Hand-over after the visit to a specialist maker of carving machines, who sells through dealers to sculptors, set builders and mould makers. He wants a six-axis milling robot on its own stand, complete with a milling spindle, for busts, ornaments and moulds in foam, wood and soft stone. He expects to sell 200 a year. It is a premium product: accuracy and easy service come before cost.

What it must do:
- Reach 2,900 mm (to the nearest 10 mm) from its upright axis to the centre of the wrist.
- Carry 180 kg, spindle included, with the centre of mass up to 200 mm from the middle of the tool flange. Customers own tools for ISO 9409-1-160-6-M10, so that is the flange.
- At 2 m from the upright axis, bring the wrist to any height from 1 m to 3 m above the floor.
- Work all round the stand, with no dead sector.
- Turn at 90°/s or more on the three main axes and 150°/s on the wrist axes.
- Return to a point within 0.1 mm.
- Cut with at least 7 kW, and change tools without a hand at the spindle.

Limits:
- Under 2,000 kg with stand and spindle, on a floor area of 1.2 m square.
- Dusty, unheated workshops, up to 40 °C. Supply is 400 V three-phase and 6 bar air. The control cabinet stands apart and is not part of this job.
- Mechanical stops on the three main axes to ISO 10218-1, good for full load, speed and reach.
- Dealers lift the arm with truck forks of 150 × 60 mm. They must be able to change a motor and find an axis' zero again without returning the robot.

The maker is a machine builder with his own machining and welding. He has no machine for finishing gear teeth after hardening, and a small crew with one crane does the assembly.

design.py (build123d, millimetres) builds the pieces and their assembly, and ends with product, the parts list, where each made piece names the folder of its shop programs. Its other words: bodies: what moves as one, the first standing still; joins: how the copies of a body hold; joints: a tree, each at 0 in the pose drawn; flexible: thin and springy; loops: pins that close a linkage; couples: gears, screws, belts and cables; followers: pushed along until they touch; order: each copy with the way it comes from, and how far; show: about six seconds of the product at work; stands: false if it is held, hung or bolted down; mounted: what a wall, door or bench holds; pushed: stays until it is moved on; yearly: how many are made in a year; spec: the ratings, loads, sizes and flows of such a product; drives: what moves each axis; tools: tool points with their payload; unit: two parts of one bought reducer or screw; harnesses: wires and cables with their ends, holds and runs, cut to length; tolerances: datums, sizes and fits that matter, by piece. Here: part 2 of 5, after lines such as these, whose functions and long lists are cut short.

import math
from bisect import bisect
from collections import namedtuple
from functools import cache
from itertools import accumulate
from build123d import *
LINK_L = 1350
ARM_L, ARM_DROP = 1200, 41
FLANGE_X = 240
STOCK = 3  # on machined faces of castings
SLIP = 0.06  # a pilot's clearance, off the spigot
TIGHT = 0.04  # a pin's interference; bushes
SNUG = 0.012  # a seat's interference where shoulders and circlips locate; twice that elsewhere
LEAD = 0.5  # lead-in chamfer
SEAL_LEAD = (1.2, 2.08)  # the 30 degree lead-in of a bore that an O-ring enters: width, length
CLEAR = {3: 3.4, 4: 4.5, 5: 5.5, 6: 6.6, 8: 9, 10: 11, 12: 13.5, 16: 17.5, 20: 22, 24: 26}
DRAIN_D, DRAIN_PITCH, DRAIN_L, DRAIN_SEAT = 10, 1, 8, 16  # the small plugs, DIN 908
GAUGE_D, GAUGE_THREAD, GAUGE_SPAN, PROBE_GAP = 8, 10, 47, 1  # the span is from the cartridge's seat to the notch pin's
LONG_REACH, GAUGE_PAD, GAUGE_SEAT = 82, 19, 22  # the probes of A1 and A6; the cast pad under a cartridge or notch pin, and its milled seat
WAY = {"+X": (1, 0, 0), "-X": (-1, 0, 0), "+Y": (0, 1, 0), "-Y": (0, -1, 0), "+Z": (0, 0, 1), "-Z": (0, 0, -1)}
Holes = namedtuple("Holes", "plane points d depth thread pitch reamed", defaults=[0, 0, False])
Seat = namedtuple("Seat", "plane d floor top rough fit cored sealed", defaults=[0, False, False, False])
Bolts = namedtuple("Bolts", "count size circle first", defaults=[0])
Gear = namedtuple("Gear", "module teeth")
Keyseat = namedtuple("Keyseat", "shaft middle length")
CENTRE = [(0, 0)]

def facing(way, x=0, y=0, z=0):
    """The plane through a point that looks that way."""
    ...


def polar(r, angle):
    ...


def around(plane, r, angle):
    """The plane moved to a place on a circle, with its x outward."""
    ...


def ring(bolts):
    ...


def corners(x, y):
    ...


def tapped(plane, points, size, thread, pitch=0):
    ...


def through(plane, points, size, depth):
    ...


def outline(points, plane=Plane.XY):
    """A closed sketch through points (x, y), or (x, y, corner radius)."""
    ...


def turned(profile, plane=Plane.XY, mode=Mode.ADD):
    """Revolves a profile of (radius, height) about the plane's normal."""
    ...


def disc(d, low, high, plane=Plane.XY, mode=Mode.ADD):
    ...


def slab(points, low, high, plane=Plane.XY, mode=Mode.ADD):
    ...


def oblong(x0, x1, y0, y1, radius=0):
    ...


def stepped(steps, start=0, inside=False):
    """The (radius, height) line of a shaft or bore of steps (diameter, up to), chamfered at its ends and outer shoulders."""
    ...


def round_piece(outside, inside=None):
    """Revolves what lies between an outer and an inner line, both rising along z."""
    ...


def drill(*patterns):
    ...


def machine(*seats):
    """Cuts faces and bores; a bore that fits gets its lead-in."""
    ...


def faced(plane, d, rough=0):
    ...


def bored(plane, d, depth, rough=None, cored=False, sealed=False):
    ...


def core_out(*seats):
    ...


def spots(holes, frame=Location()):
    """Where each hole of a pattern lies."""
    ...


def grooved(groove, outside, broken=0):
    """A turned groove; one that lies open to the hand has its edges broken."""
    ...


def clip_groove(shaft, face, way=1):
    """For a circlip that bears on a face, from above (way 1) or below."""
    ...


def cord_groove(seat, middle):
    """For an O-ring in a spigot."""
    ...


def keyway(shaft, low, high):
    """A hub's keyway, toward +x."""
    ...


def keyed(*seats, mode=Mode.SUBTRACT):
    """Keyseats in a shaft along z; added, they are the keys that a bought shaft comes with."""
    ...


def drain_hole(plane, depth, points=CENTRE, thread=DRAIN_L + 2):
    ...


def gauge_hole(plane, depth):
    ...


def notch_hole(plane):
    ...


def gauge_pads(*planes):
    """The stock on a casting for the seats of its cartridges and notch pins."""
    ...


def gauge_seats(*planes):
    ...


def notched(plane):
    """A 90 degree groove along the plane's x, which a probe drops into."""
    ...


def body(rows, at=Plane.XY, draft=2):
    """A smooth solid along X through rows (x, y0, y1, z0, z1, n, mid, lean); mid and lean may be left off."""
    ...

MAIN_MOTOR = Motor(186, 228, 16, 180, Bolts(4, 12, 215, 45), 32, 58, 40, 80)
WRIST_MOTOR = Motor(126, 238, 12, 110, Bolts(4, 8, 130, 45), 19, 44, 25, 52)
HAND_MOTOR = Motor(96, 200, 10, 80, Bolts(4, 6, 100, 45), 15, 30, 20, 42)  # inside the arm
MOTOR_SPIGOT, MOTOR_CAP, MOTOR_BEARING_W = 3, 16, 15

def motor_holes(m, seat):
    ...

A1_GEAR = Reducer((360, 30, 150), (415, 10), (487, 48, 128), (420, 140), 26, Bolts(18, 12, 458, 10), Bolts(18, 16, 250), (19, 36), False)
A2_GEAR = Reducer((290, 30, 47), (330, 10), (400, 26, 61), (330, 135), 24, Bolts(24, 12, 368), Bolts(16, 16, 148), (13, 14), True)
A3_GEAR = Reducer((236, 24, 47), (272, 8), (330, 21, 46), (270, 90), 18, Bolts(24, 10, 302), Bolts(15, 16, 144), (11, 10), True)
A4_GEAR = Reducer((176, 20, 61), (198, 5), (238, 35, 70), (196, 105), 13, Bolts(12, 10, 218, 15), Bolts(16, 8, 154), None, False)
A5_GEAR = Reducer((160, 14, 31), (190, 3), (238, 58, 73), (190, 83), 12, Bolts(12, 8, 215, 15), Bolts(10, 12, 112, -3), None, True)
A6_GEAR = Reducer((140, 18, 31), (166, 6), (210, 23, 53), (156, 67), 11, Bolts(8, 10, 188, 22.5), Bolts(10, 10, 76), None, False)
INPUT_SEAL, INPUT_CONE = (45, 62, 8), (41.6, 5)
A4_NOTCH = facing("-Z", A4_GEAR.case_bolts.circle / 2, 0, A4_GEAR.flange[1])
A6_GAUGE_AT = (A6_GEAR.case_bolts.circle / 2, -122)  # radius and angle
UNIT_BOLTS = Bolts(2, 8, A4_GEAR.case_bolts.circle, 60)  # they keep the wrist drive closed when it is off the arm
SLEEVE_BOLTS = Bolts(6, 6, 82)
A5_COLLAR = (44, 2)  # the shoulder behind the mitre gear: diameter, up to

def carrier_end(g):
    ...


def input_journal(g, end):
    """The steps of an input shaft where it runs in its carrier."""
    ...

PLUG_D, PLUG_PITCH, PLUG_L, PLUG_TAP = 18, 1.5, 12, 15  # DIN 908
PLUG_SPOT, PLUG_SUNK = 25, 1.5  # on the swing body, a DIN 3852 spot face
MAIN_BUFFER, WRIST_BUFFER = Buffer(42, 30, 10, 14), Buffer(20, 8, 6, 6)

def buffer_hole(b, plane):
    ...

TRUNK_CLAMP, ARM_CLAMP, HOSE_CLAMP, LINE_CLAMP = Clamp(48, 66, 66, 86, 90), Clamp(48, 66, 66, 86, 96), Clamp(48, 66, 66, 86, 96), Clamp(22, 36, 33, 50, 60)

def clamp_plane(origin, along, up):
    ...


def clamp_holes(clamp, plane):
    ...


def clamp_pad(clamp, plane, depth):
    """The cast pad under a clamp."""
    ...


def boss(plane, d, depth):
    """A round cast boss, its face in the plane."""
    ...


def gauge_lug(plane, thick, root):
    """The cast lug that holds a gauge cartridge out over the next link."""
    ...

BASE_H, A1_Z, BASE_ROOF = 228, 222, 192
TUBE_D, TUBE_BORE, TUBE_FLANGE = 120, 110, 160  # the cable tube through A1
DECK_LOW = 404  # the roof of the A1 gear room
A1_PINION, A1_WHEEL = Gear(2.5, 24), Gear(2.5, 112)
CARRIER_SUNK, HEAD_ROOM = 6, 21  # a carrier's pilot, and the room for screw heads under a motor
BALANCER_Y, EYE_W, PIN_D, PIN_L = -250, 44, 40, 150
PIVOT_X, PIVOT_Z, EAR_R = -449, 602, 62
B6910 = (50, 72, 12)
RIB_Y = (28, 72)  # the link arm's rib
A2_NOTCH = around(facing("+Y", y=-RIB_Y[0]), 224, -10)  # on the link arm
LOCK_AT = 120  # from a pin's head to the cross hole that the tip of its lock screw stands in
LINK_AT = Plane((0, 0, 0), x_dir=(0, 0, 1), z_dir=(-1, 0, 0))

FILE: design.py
LINK_ROWS = [(-195, -170, -86, -36, 36, 3), (-160, -218, -76, -126, 126, 4), (-85, -302, -70, -188, 188, 4), (10, -366, -70, -209, 209, 4.5), (110, -396, -76, -206, 206, 4.5),
             (220, -414, -116, -187, 187, 4.5), (350, -430, -152, -165, 165, 4.5), (520, -440, -188, -146, 146, 4.5), (720, -438, -226, -133, 133, 4.5),
             (930, -420, -246, -128, 128, 4.5), (1110, -388, -238, -135, 135, 4.5), (1265, -346, -216, -159, 159, 4.5), (1350, -322, -213, -171, 171, 4.5),
             (1440, -294, -213, -146, 146, 4), (1498, -274, -215, -84, 84, 3.5), (1519, -258, -221, -22, 22, 3)]
LINK_ROOM = [(-140, -222, -110, -105, 105, 3), (-80, -284, -100, -168, 168, 4), (10, -349, -100, -195, 195, 4.5), (110, -381, -102, -192, 192, 4.5), (220, -400, -132, -173, 173, 4.5),
             (350, -416, -167, -151, 151, 4.5), (520, -426, -202, -132, 132, 4.5), (720, -424, -240, -119, 119, 4.5), (930, -406, -260, -114, 114, 4.5),
             (1110, -374, -252, -121, 121, 4.5), (1280, -327, -230, -112, 112, 4)]
LINK_FOOT = facing("+Y", 0, CARRIER_SUNK - A2_GEAR.flange[2], 0)
ELBOW_Y = -168  # the arm's face toward the link arm
LINK_HEAD = facing("+Y", 0, ELBOW_Y + CARRIER_SUNK - A3_GEAR.flange[2], LINK_L)
SIDE = facing("-Y")  # sketches seen from the robot's right: x forward, y up
EAR_X, EAR_Z = -200, -5
EAR = facing("-Y", EAR_X, BALANCER_Y - 76, EAR_Z)
LINK_MOUTH = [(-270, -72), (-160, -72, 40), (-105, 25, 120), (40, 82, 200), (178, 25, 60), (176, -50, 30), (270, -70), (270, -270), (-270, -270)]
RIB = [polar(204, 0), polar(262, 0), (*polar(262, 9), 30), (*polar(224, 28), 100), (*polar(238, 60), 200), (*polar(238, 95), 200), (*polar(232, 122), 30),
       (*polar(318, 134), 36), polar(312, 151), polar(204, 151), (0, 0)]
RIB_ROUND, RIB_HOLES = 10, tapped(facing("+Y", y=-RIB_Y[0]), [polar(216, -turn) for turn in (16, 22)], 8, 12)
A2_BUFFERS = [Plane((x, -sum(RIB_Y) / 2, z), x_dir=(0, 1, 0), z_dir=(-way * z, 0, way * x)) for (x, z), way in ((polar(238, 0), -1), (polar(262, 151), 1))]
LINK_HOSE_PADS = [clamp_plane((-60, -421, 230), "+Z", "-Y"), clamp_plane((-40, -426, 930), "+Z", "-Y")]
LINK_ARM_PADS = [clamp_plane((20, -284, 20), "+Z", "-Y"), clamp_plane((0, -270, 1240), "+Z", "-Y")]  # inside the two openings
EAR_LOCK = facing("-X", EAR_X - EAR_R - 1, EAR.origin.Y + LOCK_AT, EAR_Z)
EAR_LOCK_PAD, EAR_LOCK_SEAT = 20, faced(EAR_LOCK, 24)  # the cast pad under the lock screw's head, and its milled face
EAR_LOCK_HOLES = [through(EAR_LOCK, CENTRE, 10, 21), Holes(EAR_LOCK, CENTRE, 10, 52, 47)]
WEB_Y, A3_GAUGE_R = (166, 185), 183  # the arm's web for its buffers and its notch pin
A3_GAUGE = facing("-Y", 0, -WEB_Y[1] - GAUGE_SPAN, LINK_L + A3_GAUGE_R)
LINK_EARTH_HOLE = tapped(facing("-Y", 100, -284, 20), CENTRE, 6, 14)
LINK_HOLES = [tapped(LINK_FOOT, ring(A2_GEAR.case_bolts), 12, 23), tapped(LINK_HEAD, ring(A3_GEAR.case_bolts), 10, 23), *EAR_LOCK_HOLES, notch_hole(A2_NOTCH),
              gauge_hole(A3_GAUGE, 21), LINK_EARTH_HOLE, RIB_HOLES,
              *[clamp_holes(HOSE_CLAMP, p) for p in LINK_HOSE_PADS], *[clamp_holes(ARM_CLAMP, p) for p in LINK_ARM_PADS], *[buffer_hole(MAIN_BUFFER, p) for p in A2_BUFFERS]]
EAR_BORE = Holes(EAR, CENTRE, PIN_D, PIN_L + 4, reamed=True)
LINK_SEATS = [faced(LINK_FOOT, 406, 324), bored(LINK_FOOT, A2_GEAR.pilot[0], 16), faced(LINK_HEAD, 336, 264), bored(LINK_HEAD, A3_GEAR.pilot[0], 16), faced(EAR, 74)]
LINK_GAUGE_SEATS = gauge_seats(A2_NOTCH, A3_GAUGE)


def link_rib():
    """It carries the buffers of A2; its crest is rounded."""
    with BuildPart() as rib:
        slab(RIB, *RIB_Y, SIDE)
        fillet([edge for face in rib.faces().filter_by(Axis.Y) for edge in face.edges() if abs((edge @ 0.5).cross(edge % 0.5).Y) > 1], RIB_ROUND)
    return rib.part


@cache
def link_arm_casting():
    rib = link_rib()
    with BuildPart() as link:
        add(body(LINK_ROWS, LINK_AT))
        add(body(LINK_ROOM, LINK_AT), mode=Mode.SUBTRACT)
        turned([(0, STOCK), (201, STOCK), (201, -108, 10), (0, -108)], LINK_FOOT)
        turned([(0, STOCK), (165, STOCK), (165, -40, 8), (0, -40)], LINK_HEAD)
        slab(LINK_MOUTH, 166, 460, SIDE, Mode.SUBTRACT)
        add(rib)
        disc(410, STOCK, 40, LINK_FOOT, Mode.SUBTRACT)
        # the forked ear of the balancer's rod
        slab([(EAR_X - EAR_R, EAR_Z - EAR_R, EAR_R - 1), (EAR_X + EAR_R, EAR_Z - EAR_R, EAR_R - 1), (EAR_X + EAR_R, 150, 10), (EAR_X + 12, 150), (EAR_X - EAR_R, EAR_Z + 28, 70)], 150, -EAR.origin.Y, SIDE)
        disc(80, -1, 90, EAR, Mode.SUBTRACT)
        disc(70, -2, STOCK, EAR)
        slab(oblong(EAR_X - 90, EAR_X + 70, EAR_Z - 90, EAR_Z + 100, 30), -BALANCER_Y - EYE_W / 2 - 3, -BALANCER_Y + EYE_W / 2 + 3, SIDE, Mode.SUBTRACT)
        disc(A2_GEAR.pilot[0] - 2 * STOCK, -112, STOCK, LINK_FOOT, Mode.SUBTRACT)
        disc(A3_GEAR.pilot[0] - 2 * STOCK, -48, STOCK, LINK_HEAD, Mode.SUBTRACT)
        with BuildSketch(SIDE.offset(251)):
            with Locations((0, LINK_L - 12)):
                Ellipse(124, 136)
                with Locations((88, -108), (-88, -108)):  # two lugs in the opening's rim
                    Circle(24, mode=Mode.SUBTRACT)
        extrude(amount=150, mode=Mode.SUBTRACT)
        # the stop of A3, the lug of its gauge cartridge, and a lug on the hub
        slab(oblong(-22, 22, LINK_L - 240, LINK_L - 180, 8), 145, 240, SIDE)
        slab([(-34, LINK_L + 156), (34, LINK_L + 156), (0, LINK_L + 208, 16)], 213, -A3_GAUGE.origin.Y, SIDE)
        slab([polar(194, -58), (*polar(226, -46), 20), polar(194, -34)], 84, 120, SIDE)
        gauge_pads(A2_NOTCH, A3_GAUGE)
        disc(EAR_LOCK_PAD, -6, STOCK, EAR_LOCK)
        for pad in LINK_HOSE_PADS:
            clamp_pad(HOSE_CLAMP, pad, 24)
        # bridges for the clamps of the inner conduit
        slab(oblong(-150, 200, 2, 38), 262, 284, SIDE)
        slab(oblong(-125, 125, 1222, 1258), 255, 270, SIDE)
    return link.part


def make_link_arm():
    casting = link_arm_casting()
    with BuildPart() as link:
        add(casting)
        machine(*LINK_SEATS, *LINK_GAUGE_SEATS, EAR_LOCK_SEAT)
        drill(EAR_BORE, *LINK_HOLES)
    return link.part


# ---------------------------------------------------------------- arm: origin on A3, x toward the wrist
ARM_BACK, ARM_END, TUBE_OD = -205, 765, 240
ARM_AT = Plane((0, 0, 0), x_dir=(1, 0, 0), z_dir=(0, -1, 0))  # rows: x, bottom, top, left, right
ARM_ROWS = [(ARM_BACK - STOCK, -215, 146, -70, 70, 8, 0), (-100, -212, 158, -64, 76, 7, 0), (0, -205, 163, -58, 90, 6, 0), (150, -192, 138, -66, 118, 4.5, 0), (250, -181, 112, -82, 126, 3.5, 0),
            (380, -169, 87, -104, 122, 2.6, 0), (520, -160, 78, -116, 119, 2.1, 0), (640, -160, 78, -119, 119, 2.05, 0), (ARM_END - 20, -160, 78, -119, 119, 2.05, 0)]
ARM_ROOM = [(ARM_BACK + 22, -200, 134, -54, 57, 6, 0), (-100, -198, 144, -50, 62, 6, 0), (0, -191, 149, -44, 76, 5, 0), (150, -178, 124, -52, 104, 4, 0), (250, -168, 98, -69, 113, 3.3, 0),
            (380, -158, 76, -92, 110, 2.5, 0), (520, -151, 69, -105, 108, 2.1, 0), (640, -151, 69, -108, 108, 2.05, 0), (ARM_END - 16, -151, 69, -108, 108, 2.05, 0)]
WRIST_PINION, WRIST_WHEEL = Gear(2, 19), Gear(2, 64)
SHAFT_OFF = WRIST_PINION.module * (WRIST_PINION.teeth + WRIST_WHEEL.teeth) / 2
ELBOW = facing("-Y", 0, ELBOW_Y, 0)
A3_MOTOR_SEAT = facing("+Y", 0, 74, 0)
WRIST_MOTOR_SEATS = [facing("-X", ARM_BACK, 0, side * SHAFT_OFF - ARM_DROP) for side in (1, -1)]
ARM_NOSE = facing("+X", ARM_END, 0, -ARM_DROP)
WRIST_SPIGOT, WRIST_SPIGOT_L = 196, 5
ELBOW_WALL = 28
ARM_PADS = [facing("+Z", -176, 0, 176), facing("+Z", 210, 0, 162)]  # for extra loads
ARM_CLAMP_PAD = clamp_plane((300, -92, 104), "+Y", "+Z")
ARM_HOSE_PAD = clamp_plane((560, -134, -ARM_DROP), "+X", "-Y")
ARM_LINE_PAD = clamp_plane((-20, 0, -212), "-X", "-Z")
A3_BUFFERS = [Plane((x, -164, z), x_dir=(0, 1, 0), z_dir=(-way * z, 0, way * x)) for (x, z), way in ((polar(212, -8), -1), (polar(212, 43), 1))]
A3_NOTCH = around(facing("-Y", y=-WEB_Y[1]), A3_GAUGE_R, 30)
WRIST_PIN, SHAFT_RELIEF = [(A4_GEAR.case_bolts.circle / 2, 0)], 26
ARM_PORT, PORT_D = facing("+Y", 330, 108, -ARM_DROP), 76  # for the sockets of the A6 motor
PORT_HOLES = tapped(ARM_PORT, ring(Bolts(4, 4, 64, 45)), 4, 10)
ARM_EARTH_HOLE = tapped(facing("+Z", 380, 10, 93), CENTRE, 6, 14)
A3_CARRIER_HOLES = through(facing("+Y", 0, ELBOW_Y + CARRIER_SUNK + ELBOW_WALL, 0), ring(A3_GEAR.carrier_bolts), 16, ELBOW_WALL)
# A steel ring on a milled seat spreads the carrier screws' pull, 125 kN each, to 200 N/mm2 on the aluminium
PRESSURE_RING_T = 8
PRESSURE_RING_LINES = stepped([(170, PRESSURE_RING_T)]), stepped([(110, PRESSURE_RING_T)], inside=True)
PRESSURE_RING_HOLES = through(facing("+Z", z=PRESSURE_RING_T), A3_CARRIER_HOLES.points, 16, PRESSURE_RING_T)
PRESSURE_RING_SEAT = faced(A3_CARRIER_HOLES.plane, 173)
ARM_HOLES = [A3_CARRIER_HOLES, motor_holes(MAIN_MOTOR, A3_MOTOR_SEAT), *[motor_holes(WRIST_MOTOR, p) for p in WRIST_MOTOR_SEATS],
             tapped(ARM_NOSE, ring(A4_GEAR.case_bolts), 10, 23), *[tapped(p, [(0, 30), (0, -30)], 10, 16) for p in ARM_PADS],
             clamp_holes(ARM_CLAMP, ARM_CLAMP_PAD), clamp_holes(HOSE_CLAMP, ARM_HOSE_PAD), clamp_holes(LINE_CLAMP, ARM_LINE_PAD),
             *[buffer_hole(MAIN_BUFFER, p) for p in A3_BUFFERS], notch_hole(A3_NOTCH), PORT_HOLES, Holes(ARM_NOSE, WRIST_PIN, 8, 12, reamed=True), ARM_EARTH_HOLE]
ARM_SEATS = [faced(ELBOW, 326, 230), bored(ELBOW, A3_GEAR.carrier[0], CARRIER_SUNK, 110, True), faced(A3_MOTOR_SEAT, 256, 174), bored(A3_MOTOR_SEAT, MAIN_MOTOR.pilot, 6),
             faced(ARM_NOSE, TUBE_OD + 4, 188), bored(ARM_NOSE, WRIST_SPIGOT, WRIST_SPIGOT_L + 1), *[bored(p, WRIST_MOTOR.pilot, 5, 96) for p in WRIST_MOTOR_SEATS]]
ARM_GAUGE_SEATS = gauge_seats(A3_NOTCH)


@cache
def arm_casting():
    with BuildPart() as arm:
        add(body(ARM_ROWS, ARM_AT))
        turned([(0, STOCK), (159, STOCK), (159, -83, 60), (150, -133), (0, -133)], ELBOW)
        add(body(ARM_ROOM, ARM_AT), mode=Mode.SUBTRACT)
        wall = -CARRIER_SUNK - ELBOW_WALL
        turned([(0, STOCK), (55, STOCK), (55, -12), (42, -12), (42, wall + 1), (50, wall + 1), (51, wall - STOCK), (85, wall - STOCK), (85, wall + 1), (138, wall + 1, 15),
                (128, -138), (0, -138)], ELBOW, Mode.SUBTRACT)
        core_out(*ARM_SEATS)
        # the seat of the elbow motor, in its cowl
        turned([(87, -36), (146, -44), (150, -14), (146, 50), (134, 50), (132, -2), (126, -2), (126, STOCK), (87, STOCK)], A3_MOTOR_SEAT)
        slab([(78, 30), (122, -160), (130, -160), (130, 160), (78, 160)], -152, 152, facing("+X"), Mode.SUBTRACT)
        disc(MAIN_MOTOR.pilot - 2 * STOCK, -52, STOCK, A3_MOTOR_SEAT, Mode.SUBTRACT)
        # the flange for the wrist, relieved for the two long shafts
        turned([(95, STOCK), (TUBE_OD / 2, STOCK), (TUBE_OD / 2, -24), (114, -60), (95, -36)], ARM_NOSE)
        with BuildSketch(ARM_NOSE.offset(STOCK)):
            with Locations((0, SHAFT_OFF), (0, -SHAFT_OFF)):
                Circle(SHAFT_RELIEF)
        extrude(amount=-64, mode=Mode.SUBTRACT)
        for seat in WRIST_MOTOR_SEATS:
            disc(96, -30, STOCK, seat, Mode.SUBTRACT)
        for pad, depth in zip(ARM_PADS, (36, 48)):
            loft([outline(oblong(-x, x, -y, y, 6), pad.offset(z)) for z, x, y in ((0, 22, 46), (-depth, 25, 49))])
        # a web on two lugs carries the buffers
        slab([polar(150, -6), polar(232, -6), (*polar(254, 18), 120), polar(232, 41), polar(150, 41)], *WEB_Y, SIDE)
        for face, root in zip(A3_BUFFERS, (108, 40)):
            out = Vector(face.origin.X, 0, face.origin.Z).normalized()
            lug = Plane((0, 0, 0), x_dir=out, z_dir=out.cross(Vector(0, -1, 0)))
            slab([(152, 112), (172, root), (184, root), (236, 138, 30), (236, 187, 8), (152, 187)], *sorted((0, -26 * face.z_dir.dot(lug.z_dir))), lug)
        disc(344, STOCK, 30, ELBOW, Mode.SUBTRACT)
        gauge_pads(A3_NOTCH)
        clamp_pad(ARM_CLAMP, ARM_CLAMP_PAD, 50)
        clamp_pad(HOSE_CLAMP, ARM_HOSE_PAD, 25)
        clamp_pad(LINE_CLAMP, ARM_LINE_PAD, 22)
        boss(ARM_EARTH_HOLE.plane, 22, 22)
        boss(ARM_PORT, PORT_D, 24)
        disc(52, -40, 1, ARM_PORT, Mode.SUBTRACT)
    return arm.part


def make_arm():
    casting = arm_casting()
    with BuildPart() as arm:
        add(casting)
        disc(500, 0, STOCK + 1, facing("-X", ARM_BACK), Mode.SUBTRACT)
        machine(*ARM_SEATS, *ARM_GAUGE_SEATS, PRESSURE_RING_SEAT)
        drill(*ARM_HOLES)
    return arm.part


def make_pressure_ring():
    with BuildPart() as part:
        round_piece(*PRESSURE_RING_LINES)
        drill(PRESSURE_RING_HOLES)
    return part.part


# ---------------------------------------------------------------- wrist body and swing body: origin at the wrist centre
A4_X, A5_Y, A6_X = -240, 62, 213  # the carriers' faces
HUB_Y, HUB_BORE, NECK_X = -60, 84, -217
HEAD_RING = (68, 88)  # radii of the turned face under the heads of the A4 carrier's screws
TRUNNION_D, TRUNNION_SPIGOT, TRUNNION_COLLAR = 80, 50, 84
TRUNNION_BOLTS = Bolts(4, 6, 62, 45)
SLEEVE_FLANGE, SLEEVE_FLANGE_T = 98, 6
A4_GAUGE = facing("+X", A4_X - A4_GEAR.flange[1] + GAUGE_SPAN, A4_NOTCH.origin.X)
A5_NOTCH = around(facing("+Y", y=53), 132, 180)
A5_BUFFERS = [facing(way, -175, 0, side * 54) for way, side in (("+Z", 1), ("-Z", -1))]
NECK_PLUGS = [facing(way, -170, side * 53.5) for way, side in (("+Y", 1), ("-Y", -1))]  # to fill and to drain the room of the mitre gears
A4_CARRIER_HOLES = through(facing("+X", NECK_X), ring(A4_GEAR.carrier_bolts), 8, NECK_X - A4_X)
WRIST_BODY_HOLES = [through(facing("-X", A4_X), ring(A4_GEAR.carrier_bolts), 8, NECK_X - A4_X), tapped(facing("+Y", y=A5_Y), ring(A5_GEAR.carrier_bolts), 12, 19),
                    tapped(facing("-Y", y=HUB_Y), ring(TRUNNION_BOLTS), 6, 12)]
NECK_HOLES = [gauge_hole(A4_GAUGE, 16), notch_hole(A5_NOTCH), *[Holes(p, CENTRE, WRIST_BUFFER.size, 10, 7.5) for p in A5_BUFFERS], *[drain_hole(p, 16) for p in NECK_PLUGS]]
WRIST_BODY_SEATS = [faced(facing("-X", A4_X - 3), 202, 170), bored(facing("-X", A4_X - 3), A4_GEAR.carrier[0], 3, 80), Seat(facing("-X", A4_X), SLEEVE_FLANGE + 2, -SLEEVE_FLANGE_T - 7, 0, 80),
                    faced(facing("+Y", y=A5_Y), 148, 78), bored(facing("+Y", y=A5_Y), HUB_BORE, 6),
                    faced(facing("-Y", y=HUB_Y), 112, 44), bored(facing("-Y", y=HUB_Y), TRUNNION_SPIGOT, 30)]
NECK_SEATS, A4_GAUGE_SEAT = [*gauge_seats(A5_NOTCH), *[Seat(p, DRAIN_SEAT, 0, 4) for p in NECK_PLUGS]], faced(A4_GAUGE, GAUGE_SEAT)


@cache
def wrist_body_casting():
    with BuildPart() as wrist:
        turned([(0, A4_X - 3 - STOCK), (99, A4_X - 3 - STOCK), (98, -232, 20), (91, NECK_X, 3), (62, NECK_X, 6), (53, -150, 300), (49, -90, 300), (50, 0), (0, 0)], facing("+X"))
        turned([(0, HUB_Y - STOCK), (53, HUB_Y - STOCK), (55, 12, 30), (72, 36, 10), (72, A5_Y + STOCK), (0, A5_Y + STOCK)], facing("+Y"))
        gauge_lug(A4_GAUGE, 14, 16)
        boss(A5_NOTCH, GAUGE_SEAT + 3, 8)
        gauge_pads(A4_GAUGE, A5_NOTCH)
        turned([(HEAD_RING[0], 0), (HEAD_RING[1], 0), (HEAD_RING[1] - STOCK, STOCK), (HEAD_RING[0] + STOCK, STOCK)], A4_CARRIER_HOLES.plane)
        for plane in A5_BUFFERS:
            turned([(0, 0), (12, 0), (16, 8), (0, 8)], plane, Mode.SUBTRACT)
        disc(80, A4_X - 10, -10, facing("+X"), Mode.SUBTRACT)
        turned([(0, -70), (22, -70), (22, -39), (39, -39, 5), (39, 70), (0, 70)], facing("+Y"), Mode.SUBTRACT)
    return wrist.part


def make_wrist_body():
    casting = wrist_body_casting()
    with BuildPart() as wrist:
        add(casting)
        machine(*WRIST_BODY_SEATS, *NECK_SEATS, A4_GAUGE_SEAT)
        turned(oblong(*HEAD_RING, 0, STOCK), A4_CARRIER_HOLES.plane, Mode.SUBTRACT)
        drill(*WRIST_BODY_HOLES, *NECK_HOLES)
    return wrist.part


HAND_DRIVER, HAND_DRIVEN = Gear(2, 54), Gear(2, 46)  # the spur pair under the side cover
CROSS_X = HAND_DRIVER.module * (HAND_DRIVER.teeth + HAND_DRIVEN.teeth) / 2
B6816, SWING_SEAL = (TRUNNION_D, 100, 10), (75, 95, 8)
RING_FACE = facing("+Y", y=A5_Y + A5_GEAR.flange[1])
CHEEK_FACE = facing("-Y", y=-120)
HAND_FACE = facing("+X", A6_X - A6_GEAR.flange[2])
CHEEK_IN, GEAR_FLOOR, SUPPORT_Y = -62, -97, -76
CHEEK_ROWS = [(20, 66, 118, -116, 116, 6), (70, 58, 118, -109, 109, 5), (110, 36, 112, -96, 96, 3.5), (150, 6, 100, -78, 78, 2.5)]
COVER_POINTS = [(x, side * z) for x, z in ((-62, 38), (0, 70), (76, 56), (144, 36)) for side in (1, -1)]
SIDE_COVER_HOLES = tapped(CHEEK_FACE, COVER_POINTS, 6, 14)
A5_GAUGE, A6_GAUGE = A5_NOTCH.offset(GAUGE_SPAN), around(facing("-X", A6_X - 3 - PROBE_GAP - LONG_REACH), *A6_GAUGE_AT)
SWING_PLUG = facing("+Y", 133, 111 - PLUG_SUNK)
CHEEK_PLUGS = [facing(way, 38, -107, side * 78) for way, side in (("+Z", 1), ("-Z", -1))]  # to fill and to drain the room of the spur pair
SWING_FIXTURE_HOLES = through(RING_FACE, [polar(A5_GEAR.case_bolts.circle / 2, turn) for turn in range(90, 271, 60)], 6, 57)
SWING_HOLES = [tapped(RING_FACE, ring(A5_GEAR.case_bolts), 8, 20), tapped(HAND_FACE, ring(A6_GEAR.case_bolts), 10, 17.5), SIDE_COVER_HOLES,
               tapped(facing("-Y", CROSS_X, HUB_Y), ring(TRUNNION_BOLTS), 6, 12), gauge_hole(A5_GAUGE, 20), gauge_hole(A6_GAUGE, 35),
               Holes(SWING_PLUG, CENTRE, PLUG_D, 52, PLUG_TAP, PLUG_PITCH), *[drain_hole(p, 39) for p in CHEEK_PLUGS]]
SWING_SEATS = [faced(RING_FACE, 246, 184), bored(RING_FACE, A5_GEAR.nose[0], 57, sealed=True), faced(HAND_FACE, 216, 150), bored(HAND_FACE, A6_GEAR.pilot[0], 15, 56, sealed=True),
               Seat(facing("-Y", y=GEAR_FLOOR), 117, 0, 23, 92), Seat(facing("-Y", CROSS_X, GEAR_FLOOR), 100, 0, 23, 44),
               bored(facing("-Y", y=GEAR_FLOOR), B6816[1] - SNUG, SUPPORT_Y - GEAR_FLOOR, 92), bored(facing("-Y", y=SUPPORT_Y), SWING_SEAL[1], SWING_SEAL[2] + 1, 92),
               Seat(facing("-Y", CROSS_X, GEAR_FLOOR), TRUNNION_D + 2, GEAR_FLOOR - HUB_Y, 0, 44), Seat(facing("-Y", CROSS_X, GEAR_FLOOR), TRUNNION_COLLAR + 2, -12, 0, TRUNNION_D),
               bored(facing("-Y", CROSS_X, HUB_Y), TRUNNION_SPIGOT, 44)]
RIM_SEATS, A6_GAUGE_SEAT = [*gauge_seats(A5_GAUGE), Seat(SWING_PLUG, PLUG_SPOT, 0, PLUG_SUNK), *[Seat(p, DRAIN_SEAT, 0, 6) for p in CHEEK_PLUGS]], faced(A6_GAUGE, GAUGE_SEAT)


def cheek_outline(plane, less=0):
    with BuildSketch(plane) as cheek:
        with BuildLine():
            upper = Polyline(polar(88 - less, 76), (160 - less, 50 - less), (160 - less, less - 50), polar(88 - less, -76))
            ThreePointArc(upper @ 0, (less - 88, 0), upper @ 1)
        make_face()
        fillet(cheek.vertices().group_by(Axis.X)[-1], 26 - less)
    return cheek.sketch


@cache
def swing_body_casting():
    hand = HAND_FACE.origin.X + STOCK
    with BuildPart() as swing:
        turned([(0, 64), (120, 64, 8), (120, RING_FACE.origin.Y + STOCK), (0, RING_FACE.origin.Y + STOCK)], facing("+Y"))
        add(body(CHEEK_ROWS))
        turned([(0, 72), (11, 72, 20), (57, 106, 10), (62, 115, 10), (102, 146, 8), (105, hand), (0, hand)], facing("+X"))
        turned([(0, 0), (28, 0), (35, 20, 40), (46, 38, 20), (46, 4 - CHEEK_IN), (0, 4 - CHEEK_IN)], facing("-Y", CROSS_X))
        extrude(cheek_outline(SIDE.offset(-CHEEK_IN)), CHEEK_IN - CHEEK_FACE.origin.Y + STOCK)
        # room for the wrist body, the reducers and the cross shafts
        turned([(0, -130), (55, -130), (55, GEAR_FLOOR - STOCK), (46, GEAR_FLOOR - STOCK), (46, CHEEK_IN), (57, CHEEK_IN), (59, 8), (76, 31), (92, 45), (92, 130), (0, 130)], facing("+Y"), Mode.SUBTRACT)
        turned([(0, 90), (28, 90, 4), (28, 142), (75, 148), (75, hand), (0, hand)], facing("+X"), Mode.SUBTRACT)
        loft([outline(oblong(-28, y, -z, z, 24), facing("+X", x)) for x, y, z in ((112, 66, 40), (150, 58, 56))], mode=Mode.SUBTRACT)
        slab([(88, -76, 6), (126, -62, 10), (126, 62, 10), (88, 76, 6), (112, 0, 100)], 60, 92, facing("+Y"), Mode.SUBTRACT)
        turned([(0, 0), (22, 0, 4), (22, STOCK - GEAR_FLOOR), (47, STOCK - GEAR_FLOOR), (47, 130), (0, 130)], facing("-Y", CROSS_X), Mode.SUBTRACT)
        slab(oblong(0, CROSS_X, -40, 40), STOCK - GEAR_FLOOR, 130, SIDE, Mode.SUBTRACT)
        gauge_lug(A5_GAUGE, 18, 18)
        disc(20, -24, 0, A6_GAUGE)
        gauge_pads(A5_GAUGE, A6_GAUGE)
        boss(SWING_PLUG.offset(PLUG_SUNK), 30, 14)
    return swing.part


def make_swing_body():
    casting = swing_body_casting()
    with BuildPart() as swing:
        add(casting)
        disc(400, 0, STOCK + 1, CHEEK_FACE, Mode.SUBTRACT)
        machine(*SWING_SEATS, *RIM_SEATS, A6_GAUGE_SEAT)
        drill(*SWING_HOLES, SWING_FIXTURE_HOLES)
    return swing.part


# ---------------------------------------------------------------- gears: a tooth and the keyway point along +x
# The spur stages of A1, A4 and A5 run at 12 to 14 m/s, so their flanks are honed to ISO 1328 grade 6 after hardening
BACKLASH = 0.12


def tip_d(gear):
    return gear.module * (gear.teeth + 2)


def gear_line(gear, face, *steps, start=0):
    """The outer line of a blank: the rim for the teeth, then the steps of its hub or shaft."""
    hub = [(steps[0][0] / 2, face), *stepped(steps, face)[2:]] if steps else []
    return [(tip_d(gear) / 2, start), (tip_d(gear) / 2, face), *hub]


def flank(module, teeth):
    """One side of a 20 degree involute gap that lies on +x, from the root to beyond the tip."""
    pitch = module * teeth / 2
    base, root = pitch * math.cos(math.radians(20)), pitch - 1.25 * module

    def involute(r):
        angle = math.acos(min(base / r, 1))
        return math.tan(angle) - angle

    foot, top = max(base, root + 0.2 * module), pitch + 1.25 * module
    radii = [root, foot, (foot + top) / 2, top]
    return [polar(r, math.degrees((math.pi * module / 2 + BACKLASH) / (2 * pitch) + involute(r) - involute(pitch))) for r in radii]

def tooth_gap(side, plane=Plane.XY):
    other = [(x, -y) for x, y in side]
    with BuildSketch(plane) as gap:
        with BuildLine():
            ThreePointArc(*side[1:])
            ThreePointArc(*other[1:])
            Polyline(side[1], side[0], other[0], other[1])
            Line(side[-1], other[-1])
        make_face()
    return gap.sketch


def hobbed(gear, low, high):
    gap = tooth_gap(flank(*gear), Plane.XY.offset(low))
    extrude(Sketch([Rot(0, 0, 360 * (k + 0.5) / gear.teeth) * gap.face() for k in range(gear.teeth)]), high - low, dir=(0, 0, 1), mode=Mode.SUBTRACT)


def meshing(turn, first, second, toward):
    """The turn of a gear that lies that way from one that is turned so far."""
    return toward + 180 + 180 / second.teeth - (turn - toward) * first.teeth / second.teeth


# A wheel: teeth from z = 0 to face, and a hub (diameter, up to).
Wheel = namedtuple("Wheel", "gear bore face hub")
A4_WHEEL = Wheel(WRIST_WHEEL, 55, 16, (66, 18))
A5_WHEEL = Wheel(WRIST_WHEEL, 35, 18, (46, 22))
# The A6 pair are stock gears with ground flanks.
DRIVER_WHEEL = Wheel(HAND_DRIVER, 15, 16, (26, 24))
DRIVEN_WHEEL = Wheel(HAND_DRIVEN, 15, 16, (26, 24))


def wheel_lines(w):
    return gear_line(w.gear, w.face, w.hub), stepped([(w.bore, w.hub[1])], inside=True)


def spur_wheel(w):
    with BuildPart() as wheel:
        round_piece(*wheel_lines(w))
        hobbed(w.gear, 0, w.face)
        keyway(w.bore, 0, w.hub[1])
    return wheel.part


def make_a4_wheel():
    return spur_wheel(A4_WHEEL)


def make_a5_wheel():
    return spur_wheel(A5_WHEEL)


def make_a6_driving_wheel():
    return spur_wheel(DRIVER_WHEEL)


def make_a6_driven_wheel():
    return spur_wheel(DRIVEN_WHEEL)


# Mitre gears are bought as lapped pairs. The cones' apex is the origin; hub: diameter, from, to.
Mitre = namedtuple("Mitre", "gear bore face hub")
A5_MITRE = Mitre(Gear(2.5, 28), 35, 12, (50, 39, 57))
A6_MITRE = Mitre(Gear(2, 22), 15, 9, (26, 18, 36))
CLIP_END = 3.5  # a shaft stands so far out of its gear, for the circlip


@cache
def make_mitre_gear(m):
    module, teeth = m.gear
    cone = module * teeth / math.sqrt(2)
    toe = 1 - m.face / cone
    tip, root = [((cone + h) / math.sqrt(2), (cone - h) / math.sqrt(2)) for h in (module, -1.6 * module)]
    side = [(x - cone, y) for x, y in flank(module, teeth * math.sqrt(2))]
    ends = [tooth_gap([(f * x, f * y) for x, y in side], Plane(Vector(1, 0, 1).normalized() * cone * f, x_dir=(1, 0, -1), z_dir=(1, 0, 1))) for f in (toe - 0.05, 1.05)]
    gap = Solid.make_loft([end.wire() for end in ends], ruled=True)
    with BuildPart() as mitre:
        turned([(m.bore / 2, m.hub[1]), (toe * root[0] - 0.3, m.hub[1]), (toe * root[0], toe * root[1]), (toe * tip[0], toe * tip[1]), tip, root,
                (m.hub[0] / 2, max(root[1], m.hub[1]) + 5), (m.hub[0] / 2, m.hub[2]), (m.bore / 2, m.hub[2])])
        add([Rot(0, 0, 360 * (k + 0.5) / teeth) * gap for k in range(teeth)], mode=Mode.SUBTRACT)
        keyway(m.bore, 0, m.hub[2])
    return mitre.part


def mitre_place(way, mate, turn=0, x=0):
    """A mitre gear's place: its axis one way, its mate's another."""
    return Plane((x, 0, 0), x_dir=WAY[mate], z_dir=WAY[way]).location * Rot(0, 0, turn)


# ---------------------------------------------------------------- A1 drive
A1_WHEEL_Z, A1_FACE, A1_WEB, A1_HUB = 370, 26, 10, 140
A1_WHEEL_HOLES = through(facing("+Z", z=A1_WEB), ring(Bolts(12, 6, 166)), 6, A1_WEB)
A1_WHEEL_LINES = gear_line(A1_WHEEL, A1_FACE), stepped([(A1_HUB, A1_WEB), (250, A1_FACE)], inside=True)
A1_PINION_Z, A1_PINION_FACE, A1_PINION_L = 368, 30, 178
A1_PINION_SEAT = (DECK_LOW - A1_PINION_Z, DECK_LOW - A1_PINION_Z + B6910[2])
A1_PINION_GROOVE = clip_groove(B6910[0], A1_PINION_SEAT[1])
A1_PINION_LINES = (gear_line(A1_PINION, A1_PINION_FACE, (53, A1_PINION_SEAT[0]), (B6910[0] + SNUG, A1_PINION_SEAT[1] + 7), (48, A1_PINION_L)),
                   stepped([(36, A1_PINION_L - MAIN_MOTOR.reach), (MAIN_MOTOR.shaft, A1_PINION_L)], inside=True))
TUBE_L, TUBE_RING = 250, (A1_GEAR.carrier[2], 11)
TUBE_LINES = ([*stepped([(TUBE_FLANGE - 0.6, 6), (TUBE_RING[0] - SLIP, 16), (TUBE_D, TUBE_L)])[:-2], (TUBE_D / 2, TUBE_L - 7), (TUBE_D / 2 - 2.5, TUBE_L)],  # tapered to enter its seal
              stepped([(TUBE_BORE, TUBE_L)], inside=True))
LINER_BORE, LINER_Z = 100, (-26, TUBE_L + 8)  # the cables twist in a plastic liner with flared mouths
LINER_LINES = (stepped([(TUBE_BORE - 0.4, TUBE_L - 43)], LINER_Z[0])[:-1] + stepped([(TUBE_BORE + 2 * TIGHT, TUBE_L), (114, LINER_Z[1])], TUBE_L - 40)[1:],
               [(53, LINER_Z[0]), (LINER_BORE / 2, LINER_Z[0] + 10), (LINER_BORE / 2, LINER_Z[1] - 10), (53, LINER_Z[1])])


def make_a1_wheel():
    with BuildPart() as wheel:
        round_piece(*A1_WHEEL_LINES)
        hobbed(A1_WHEEL, 0, A1_FACE)
        drill(A1_WHEEL_HOLES)
    return wheel.part


def make_a1_pinion():
    with BuildPart() as pinion:
        round_piece(*A1_PINION_LINES)
        grooved(A1_PINION_GROOVE, B6910[0] + 1)
        hobbed(A1_PINION, 0, A1_PINION_FACE)
        keyway(MAIN_MOTOR.shaft, 0, A1_PINION_L)
    return pinion.part


def make_cable_tube():
    with BuildPart() as tube:
        round_piece(*TUBE_LINES)
        grooved(cord_groove(*TUBE_RING), TUBE_RING[0])
    return tube.part


def make_tube_liner():
    with BuildPart() as liner:
        round_piece(*LINER_LINES)
    return liner.part


# ---------------------------------------------------------------- the reducers' input shafts (bought with them)
A1_INPUT_HOLES = Holes(facing("+Z", z=A1_WHEEL_Z - A1_Z), A1_WHEEL_HOLES.points, 6, 7.5, 7)


def make_a1_input():
    top = A1_WHEEL_Z - A1_Z
    with BuildPart() as hub:
        round_piece(stepped([*input_journal(A1_GEAR, top - 7), (184, top), (A1_HUB - SLIP, top + 10)], 12), stepped([(TUBE_D + 4, top + 10)], 12, True))
        drill(A1_INPUT_HOLES)
    return hub.part


def make_main_input(g, motor_z):
    """The input pinion of A2 or A3, bored for the motor, whose flange lies at motor_z."""
    mouth, floor = motor_z + MOTOR_SPIGOT + 1, motor_z + MAIN_MOTOR.reach + 2
    track, _, width = INPUT_SEAL
    with BuildPart() as shaft:
        round_piece([(INPUT_CONE[0] / 2, mouth), (track / 2, mouth + INPUT_CONE[1]), *stepped([(track, width + 4), *input_journal(g, carrier_end(g))], mouth)[2:]])
        if floor < 0:  # that of A3 is waisted between the two long shafts
            turned([(track / 2, floor - 5), (15, floor + 6), (15, -26), (track / 2, -10), (track, -10), (track, floor - 5)], mode=Mode.SUBTRACT)
        disc(MAIN_MOTOR.shaft, mouth, floor, mode=Mode.SUBTRACT)
        keyway(MAIN_MOTOR.shaft, mouth, floor - 5)
    return shaft.part


A4_WHEEL_X = -365


def make_a4_input():
    end = A4_X - A4_WHEEL_X
    with BuildPart() as shaft:
        round_piece(stepped([*input_journal(A4_GEAR, end - A4_WHEEL.hub[1]), (A4_WHEEL.bore + 2 * TIGHT, end)], 6), stepped([(43, end)], 6, True))
        keyed(Keyseat(A4_WHEEL.bore, end - 9, 16), mode=Mode.ADD)
    return shaft.part


def make_a5_input():
    _, front, back = A5_MITRE.hub
    with BuildPart() as shaft:
        round_piece(stepped([(A5_MITRE.bore + SNUG, back - A5_Y), A5_COLLAR, *input_journal(A5_GEAR, carrier_end(A5_GEAR))], front - CLIP_END - A5_Y))
        grooved(clip_groove(A5_MITRE.bore, front - A5_Y, -1), A5_MITRE.bore + 1)
        keyed(Keyseat(A5_MITRE.bore, (front + back) / 2 - A5_Y, 16), mode=Mode.ADD)
    return shaft.part


def make_a6_input():
    front, back = [A6_X - CROSS_X - z for z in A6_MITRE.hub[1:]]
    with BuildPart() as shaft:
        round_piece(stepped([*input_journal(A6_GEAR, back), (A6_MITRE.bore + SNUG, front + CLIP_END)], 4))
        grooved(clip_groove(A6_MITRE.bore, front), A6_MITRE.bore + 1)
        keyed(Keyseat(A6_MITRE.bore, (front + back) / 2, THIN_KEY), mode=Mode.ADD)
    return shaft.part


# ---------------------------------------------------------------- wrist housing: z from its rear face toward the wrist
HOUSING_X = ARM_END - ARM_L - 25
HOUSING_L, HOUSING_WALL = A4_X - A4_GEAR.flange[2] - HOUSING_X, 69
B6004, B6005, B6907, B6002 = (20, 42, 12), (25, 47, 12), (35, 55, 10), (15, 32, 9)
PINION_SEAL, PINION_SEAL_Z = (22, 35, 7), 48  # it lies on a shoulder between the two bearings
PINION_BACK = 25 - WRIST_SPIGOT_L
PINION_POINTS = [(0, SHAFT_OFF), (0, -SHAFT_OFF)]
HOUSING_PILOT = HOUSING_L - (A4_GEAR.pilot[1] - A4_GEAR.flange[2]) - 1
HOUSING_LINES = (stepped([(120, PINION_BACK), (WRIST_SPIGOT - SLIP, 25), (TUBE_OD, 110), (A4_GEAR.flange[0], HOUSING_L)]),
                 stepped([(HAND_MOTOR.pilot, 5), (49, HOUSING_WALL - B6907[2]), (B6907[1] - SNUG, HOUSING_WALL), (140, HOUSING_PILOT), (A4_GEAR.pilot[0], HOUSING_L)], inside=True))
HOUSING_PLUGS = [facing(way, 0, side * 118, 92) for way, side in (("+Y", 1), ("-Y", -1))]  # to fill and to drain
HOUSING_SEATS = [*[Seat(facing("-Z", *p, PINION_BACK), PINION_SEAL[1] - 2, PINION_BACK - HOUSING_WALL, 0) for p in PINION_POINTS],
                 *[Seat(facing("+Z", *p, HOUSING_L), B6005[1] + 3, HOUSING_WALL - HOUSING_L, 0) for p in PINION_POINTS],
                 *[bored(facing("+Z", *p, HOUSING_WALL), B6005[1] - SNUG, B6005[2], 0) for p in PINION_POINTS],
                 *[Seat(facing("-Z", *p, 25), 45, 0, WRIST_SPIGOT_L, PINION_SEAL[1] - 2) for p in PINION_POINTS],
                 *[bored(facing("-Z", *p, 25), B6004[1] - SNUG, B6004[2], PINION_SEAL[1] - 2) for p in PINION_POINTS],
                 *[bored(facing("-Z", *p, 25 + B6004[2]), PINION_SEAL[1], PINION_SEAL_Z - 25 - B6004[2], PINION_SEAL[1] - 2) for p in PINION_POINTS],
                 *[Seat(p, DRAIN_SEAT, 0, 3) for p in HOUSING_PLUGS]]
HOUSING_HOLES = [through(facing("+Z", z=HOUSING_L), ring(A4_GEAR.case_bolts), 10, HOUSING_L - 25), motor_holes(HAND_MOTOR, facing("-Z")),
                 *[drain_hole(p, 16, thread=14) for p in HOUSING_PLUGS]]
HOUSING_UNIT_HOLES = tapped(facing("+Z", z=HOUSING_L), ring(UNIT_BOLTS), 8, 18)
HOUSING_PIN_HOLE = Holes(facing("-Z", z=25), WRIST_PIN, 8, 11, reamed=True)  # its pin lines the pinions up with their motors


def make_wrist_housing():
    with BuildPart() as housing:
        round_piece(*HOUSING_LINES)
        machine(*HOUSING_SEATS)
        drill(*HOUSING_HOLES, HOUSING_UNIT_HOLES, HOUSING_PIN_HOLE)
    return housing.part


# ---------------------------------------------------------------- wrist shafts
PINION_X, PINION_L = -348, 140  # the pinions have z running back from here
A4_PINION_TEETH, A5_PINION_TEETH = (0, 18), (22, 42)
PINION_SEAT = (PINION_X - HOUSING_X - HOUSING_WALL, PINION_X - HOUSING_X - 25)
PINION_CONE = (71, 74.5)  # up to the seal's track, which is wider than the keyseat, groove and rear seat that the lip passes, and narrower than the front seat
PINION_STUB = PINION_SEAT[1] + 11
PINION_GROOVE = clip_groove(B6004[0], PINION_SEAT[1])
PINION_KEY = Keyseat(WRIST_MOTOR.shaft, PINION_L - 20, 32)
# Each long shaft is a thin tube between two welded sleeves, whose bores are then ground in line. It whirls at 8200 rpm and runs to 5930.
# It is straightened and balanced on those bores to ISO 21940 G16, in two planes, a quarter of its length from each end
LONG_SHAFT_D, LONG_SHAFT_WALL, END_PLAY = 45, 1.5, 0.6
LONG_SHAFT_L = ARM_L + PINION_X - PINION_STUB - (ARM_BACK + MOTOR_SPIGOT + 1) - END_PLAY
SHAFT_SEAM, SHAFT_SLEEVE_L = 56, 64
SHAFT_SLEEVE_LINES = (stepped([(32, 50), (LONG_SHAFT_D, SHAFT_SEAM), (LONG_SHAFT_D - 2 * LONG_SHAFT_WALL, SHAFT_SLEEVE_L)]),
                      [(WRIST_MOTOR.shaft / 2 + 1.5, 0), (WRIST_MOTOR.shaft / 2, 3), *stepped([(WRIST_MOTOR.shaft, SHAFT_SLEEVE_L)], inside=True)[2:]])
SHAFT_SET_HOLE = Holes(facing("-X", -16, 0, 20), CENTRE, 5, 12, 9)  # the front sleeve is fixed on its pinion, and the rear one floats on its motor
SHIM_T = 1  # ground to set a gear's mesh
# The two coaxial shafts have z running back from the wrist centre.
HOLLOW_END = -HOUSING_X - HOUSING_WALL + B6907[2]
HOLLOW_SHOULDERS = (A5_MITRE.hub[2] + SHIM_T + B6907[2], HOLLOW_END - B6907[2] - SHIM_T - A5_WHEEL.hub[1])
NEEDLE = (15, 21, 12)
HOLLOW_LINES = (stepped([(35 + SNUG, HOLLOW_SHOULDERS[0]), (40, HOLLOW_SHOULDERS[1]), (35 + SNUG, HOLLOW_END)], A5_MITRE.hub[1] - CLIP_END),
                stepped([(28, A5_MITRE.hub[1]), (NEEDLE[1] - 2 * SNUG, A5_MITRE.hub[1] + NEEDLE[2]), (18, HOLLOW_END)], A5_MITRE.hub[1] - CLIP_END, True))
HOLLOW_GROOVE = clip_groove(A5_MITRE.bore, A5_MITRE.hub[1], -1)
HOLLOW_KEYS = [Keyseat(35, A5_MITRE.hub[1] + 9.5, 14), Keyseat(35, HOLLOW_SHOULDERS[1] + 11, 14)]
THIN_SHAFT, THIN_KEY = A6_MITRE.bore, 16
A6_SHAFT_END = -HOUSING_X - HAND_MOTOR.reach  # it butts on the gearhead's shaft, which takes the gear's thrust; a shim sets the mesh
A6_SHAFT_STEPS = [(THIN_SHAFT + SNUG, A6_MITRE.hub[2] + SHIM_T + 0.5), (THIN_SHAFT - SNUG, A6_SHAFT_END)]
A6_SHAFT_START = A6_MITRE.hub[1] - CLIP_END
A6_SHAFT_GROOVES = [clip_groove(THIN_SHAFT, A6_MITRE.hub[1], -1), clip_groove(THIN_SHAFT, A6_MITRE.hub[2] + SHIM_T)]
A6_SHAFT_KEYS = [Keyseat(THIN_SHAFT, A6_MITRE.hub[1] + 9.5, THIN_KEY), Keyseat(THIN_SHAFT, A6_SHAFT_END - 11, THIN_KEY)]
COUPLING_L = 50
COUPLING_LINES = stepped([(28, COUPLING_L)]), stepped([(THIN_SHAFT, COUPLING_L)], inside=True)
SLEEVE_FRONT = A5_MITRE.hub[2] + SHIM_T
SLEEVE_LINES = (stepped([(66, -A4_X - SLEEVE_FLANGE_T), (SLEEVE_FLANGE, -A4_X), (A4_GEAR.carrier[2] - SLIP, 4 - A4_X)], SLEEVE_FRONT),
                stepped([(B6907[1] - 2 * SNUG, HOLLOW_SHOULDERS[0]), (50, 4 - A4_X)], SLEEVE_FRONT, True))
SLEEVE_HOLES = through(facing("+Z", z=-A4_X), ring(SLEEVE_BOLTS), 6, SLEEVE_FLANGE_T)
# Trunnions and cross shafts have z running out from the arm's middle plane.
TRUNNION_Z = (A6_MITRE.hub[2] + SHIM_T, 90)
# A cone (DIN 3760) leads the seal onto a hardened track, which is smaller than the bearing that passes over it.
TRUNNION_CONE = (70.6, 5)
TRUNNION_LINES = ([*stepped([(TRUNNION_SPIGOT - SLIP, -HUB_Y)], TRUNNION_Z[0])[:2], ((TRUNNION_SPIGOT - SLIP) / 2, -HUB_Y),
                   (TRUNNION_CONE[0] / 2, -HUB_Y), (SWING_SEAL[0] / 2, TRUNNION_CONE[1] - HUB_Y),
                   *stepped([(SWING_SEAL[0], -SUPPORT_Y), (TRUNNION_D + SNUG, B6816[2] + 0.5 - SUPPORT_Y), (TRUNNION_COLLAR, TRUNNION_Z[1])])[2:]],
                  stepped([(B6002[1] - SNUG, TRUNNION_Z[0] + B6002[2]), (28, TRUNNION_Z[1] - B6002[2]), (B6002[1] - SNUG, TRUNNION_Z[1])], TRUNNION_Z[0], True))
TRUNNION_HOLES = through(facing("+Z", z=TRUNNION_Z[1]), ring(TRUNNION_BOLTS), 6, TRUNNION_Z[1] + HUB_Y)
CROSS_END = TRUNNION_Z[1] + SHIM_T + DRIVER_WHEEL.hub[1]
CROSS_LINE = stepped([(THIN_SHAFT + SNUG, CROSS_END + CLIP_END)], A6_MITRE.hub[1] - CLIP_END)
CROSS_GROOVES = [A6_SHAFT_GROOVES[0], clip_groove(THIN_SHAFT, CROSS_END)]
CROSS_KEYS = [A6_SHAFT_KEYS[0], Keyseat(THIN_SHAFT, CROSS_END - 11, THIN_KEY)]


def pinion_line(teeth):
    front = gear_line(WRIST_PINION, teeth[1], (30, PINION_SEAT[0]), (B6005[0] + SNUG, PINION_SEAT[0] + B6005[2] + 1), (PINION_SEAL[0], PINION_CONE[0]), start=teeth[0])
    rear = stepped([(B6004[0] + SNUG, PINION_STUB), (WRIST_MOTOR.shaft - SLIP / 2, PINION_L)])
    return [*front[:-2], (PINION_SEAL[0] / 2, PINION_CONE[0]), ((B6004[0] + SNUG) / 2, PINION_CONE[1]), *rear[2:]]


def wrist_pinion(teeth):
    with BuildPart() as pinion:
        round_piece(pinion_line(teeth))
        grooved(PINION_GROOVE, B6004[0] + 1)
        hobbed(WRIST_PINION, *teeth)
        keyed(PINION_KEY)
    return pinion.part


def make_a4_pinion():
    return wrist_pinion(A4_PINION_TEETH)


def make_a5_pinion():
    return wrist_pinion(A5_PINION_TEETH)


@cache
def make_long_shaft():
    with BuildPart() as shaft:
        disc(LONG_SHAFT_D, SHAFT_SEAM, LONG_SHAFT_L - SHAFT_SEAM)
        disc(LONG_SHAFT_D - 2 * LONG_SHAFT_WALL, 0, LONG_SHAFT_L, mode=Mode.SUBTRACT)
    return shaft.part


@cache
def make_shaft_sleeve():
    with BuildPart() as sleeve:
        round_piece(*SHAFT_SLEEVE_LINES)
        keyway(WRIST_MOTOR.shaft, 0, SHAFT_SLEEVE_L)
        drill(SHAFT_SET_HOLE)
    return sleeve.part


def make_a5_hollow_shaft():
    with BuildPart() as shaft:
        round_piece(*HOLLOW_LINES)
        grooved(HOLLOW_GROOVE, A5_MITRE.bore + 1)
        keyed(*HOLLOW_KEYS)
    return shaft.part


def make_a6_shaft():
    with BuildPart() as shaft:
        round_piece(stepped(A6_SHAFT_STEPS, A6_SHAFT_START))
        for groove in A6_SHAFT_GROOVES:
            grooved(groove, THIN_SHAFT + 1)
        keyed(*A6_SHAFT_KEYS)
    return shaft.part


COUPLING_HOLES = Holes(facing("-X", -14, 0, COUPLING_L / 2), [(0, 12), (0, -12)], 5, 12, 9)  # a set screw on each shaft


def make_a6_coupling():
    with BuildPart() as coupling:
        round_piece(*COUPLING_LINES)
        keyway(THIN_SHAFT, 0, COUPLING_L)
        drill(COUPLING_HOLES)
    return coupling.part


def make_bearing_sleeve():
    with BuildPart() as sleeve:
        round_piece(*SLEEVE_LINES)
        drill(SLEEVE_HOLES)
    return sleeve.part


@cache
def make_trunnion():
    with BuildPart() as trunnion:
        round_piece(*TRUNNION_LINES)
        drill(TRUNNION_HOLES)
    return trunnion.part


@cache
def make_cross_shaft():
    with BuildPart() as shaft:
        round_piece(CROSS_LINE)
        for groove in CROSS_GROOVES:
            grooved(groove, THIN_SHAFT + 1)
        keyed(*CROSS_KEYS)
    return shaft.part


# ---------------------------------------------------------------- wrist covers, flange and spindle plate
DOME_RIM, DOME_H = 10, 32
DOME_LINES = ([(118.5, 0), (119, LEAD), (119, 14, 4), (90, 26, 60), (40, DOME_H, 200), (0, DOME_H)],
              [(95 + SEAL_LEAD[0], 0), (95, SEAL_LEAD[1]), (95, 10.5), (84, 10.5), (74, 20), (0, 20)])
DOME_PLUGS = drain_hole(facing("+Z", z=28), 13, [(60, 0), (-60, 0)])
DOME_SEATS = [*[Seat(facing("+Z", *p, DOME_RIM), 16, 0, 13) for p in ring(A5_GEAR.case_bolts)], *[Seat(Plane(p), DRAIN_SEAT, 0, 4) for p in spots(DOME_PLUGS)]]
DOME_HOLES = through(facing("+Z", z=DOME_RIM), ring(A5_GEAR.case_bolts), 8, DOME_RIM)
DOME_WASHER = (8.4, 15, 1.6)  # it spreads a screw's pull, 18.6 kN at peak torque, to 165 N/mm2 on the aluminium
SIDE_COVER_T, SIDE_COVER_GRIP, SIDE_COVER_EDGE = 12, 6.5, 4
GASKET_T = 0.5
SIDE_COVER_THROUGH = through(facing("+Z", z=SIDE_COVER_GRIP), COVER_POINTS, 6, SIDE_COVER_GRIP)
SCALLOP_POINTS = [(x, side * z) for x, z in ((-67, 41), (0, 75), (77, 61), (148, 39)) for side in (1, -1)]
SIDE_COVER_SEATS = [Seat(facing("+Z", *p, SIDE_COVER_T), 26, SIDE_COVER_GRIP - SIDE_COVER_T, 0) for p in SCALLOP_POINTS]
# ISO 9409-1-160-6-M10; z = 0 is the tool face.
TOOL_BOLTS, TOOL_RECESS, TOOL_PIN = Bolts(6, 10, 160, 30), 100, [(80, 0)]
FLANGE_D, FLANGE_BACK = 200, A6_X - FLANGE_X
# Its middle is closed: with an O-ring it shuts the wrist's oil room.
FLANGE_LINES = stepped([(FLANGE_D, 0)], FLANGE_BACK - 3), [(0, -16), (TOOL_RECESS / 2, -16), (TOOL_RECESS / 2, -LEAD), (TOOL_RECESS / 2 + LEAD, 0)]
FLANGE_PILOT = [(A6_GEAR.carrier[0] / 2 + LEAD, FLANGE_BACK - 3), (A6_GEAR.carrier[0] / 2, FLANGE_BACK - 3 + LEAD), (A6_GEAR.carrier[0] / 2, FLANGE_BACK), (0, FLANGE_BACK)]
A6_NOTCH = around(facing("-Z", z=FLANGE_BACK - 3), (A6_GEAR.carrier[0] + FLANGE_D) / 4, A6_GAUGE_AT[1])
FLANGE_GROOVE = (194, -16, -12)
FLANGE_SCREW_HOLES = through(facing("+Z", z=-16), ring(A6_GEAR.carrier_bolts), 10, -16 - FLANGE_BACK)
FLANGE_HOLES = [FLANGE_SCREW_HOLES, tapped(Plane.XY, ring(TOOL_BOLTS), 10, 19), Holes(Plane.XY, TOOL_PIN, 10, 13, reamed=True)]
PLATE_T, PLATE_HALF, PLATE_SPIGOT, PLATE_GRIP = 25, (135, 64), 5, 14
PLATE_FLANGE_HOLES = through(facing("+Z", z=PLATE_GRIP), ring(TOOL_BOLTS), 10, PLATE_GRIP)
PLATE_SPINDLE_HOLES = through(facing("-Z"), corners(118, 32), 8, PLATE_T)
PLATE_PIN_HOLE = Holes(facing("-Z"), TOOL_PIN, 10, 13, reamed=True)
PLATE_DOWEL_HOLES = Holes(facing("+Z", z=PLATE_T), [(118, 0), (-118, 0)], 8, 11, reamed=True)  # they locate the spindle
DOWEL_AXES = [[*point, PLATE_T - PLATE_DOWEL_HOLES.depth / 2] for point in PLATE_DOWEL_HOLES.points]
PLATE_SEATS = [Seat(facing("+Z", *p, PLATE_T), 18, PLATE_GRIP - PLATE_T, 0, CLEAR[10]) for p in ring(TOOL_BOLTS)]


def make_a5_cover():
    with BuildPart() as cover:
        round_piece(*DOME_LINES)
        machine(*DOME_SEATS)
        drill(DOME_HOLES, DOME_PLUGS)
    return cover.part


def make_side_cover():
    with BuildPart() as cover:
        extrude(cheek_outline(Plane.XY, 2), SIDE_COVER_T, dir=(0, 0, 1))
        fillet(cover.edges().group_by(Axis.Z)[-1], SIDE_COVER_EDGE)
        machine(*SIDE_COVER_SEATS)
        drill(SIDE_COVER_THROUGH)
    return cover.part


def make_side_gasket():
    blank = cheek_outline(Plane.XY, 2)
    with BuildPart() as gasket:
        with BuildSketch():
            add(blank)
            with Locations((CROSS_X / 2, 0)):
                SlotCenterToCenter(CROSS_X, 90, mode=Mode.SUBTRACT)
            with Locations(*COVER_POINTS):
                Circle(CLEAR[6] / 2, mode=Mode.SUBTRACT)
        extrude(amount=GASKET_T, dir=(0, 0, 1))
    return gasket.part


def make_tool_flange():
    with BuildPart() as flange:
        round_piece(FLANGE_LINES[0], FLANGE_PILOT + FLANGE_LINES[1])
        notched(A6_NOTCH)
        grooved(FLANGE_GROOVE, FLANGE_D, LEAD)
        drill(*FLANGE_HOLES)
    return flange.part


def plate_outline():
    x, y = PLATE_HALF
    return outline([(x, -y + 14, 10), (x, y - 14, 10), (0, 110, 100), (-x, y - 14, 10), (-x, -y + 14, 10), (0, -110, 100)])


def make_spindle_plate():
    with BuildPart() as plate:
        extrude(plate_outline(), PLATE_T, dir=(0, 0, 1))
        disc(TOOL_RECESS - SLIP, -PLATE_SPIGOT, 0)
        chamfer(plate.edges().group_by(Axis.Z)[0], LEAD)
        machine(*PLATE_SEATS)
        drill(PLATE_FLANGE_HOLES, PLATE_SPINDLE_HOLES, PLATE_PIN_HOLE, PLATE_DOWEL_HOLES)
    return plate.part


# ---------------------------------------------------------------- spindle (bought): z toward the cutter, x away from the plate
SPINDLE_HALF, SPINDLE_BACK, SPINDLE_FRONT, SPINDLE_NOSE, FAN_L = 64, -196, 165, 204, 30
TERMINAL_BOX = (40, 140, 36)  # from, to, height
SPINDLE_SEAMS = (-145, 145)  # of the rear cover and the front bearing housing
TAPER = (31.75, 48.4)  # ISO 30, 7:24
CUTTER_D, COLLET_Z = 16, 275
SPINDLE_PORTS, PORT_H = facing("-Z", SPINDLE_HALF + TERMINAL_BOX[2] / 2, 0, TERMINAL_BOX[0]), 12
SPINDLE_SOCKETS = {"spindle": ("M23", -13, 23), "signals": ("M17", 16, 17), "air 1": ("fitting", -35, 12), "air 2": ("fitting", 35, 12)}  # kind, place, diameter
SPINDLE_CLAMP_PAD = clamp_plane((SPINDLE_HALF, 0, -170), "+Z", "+X")
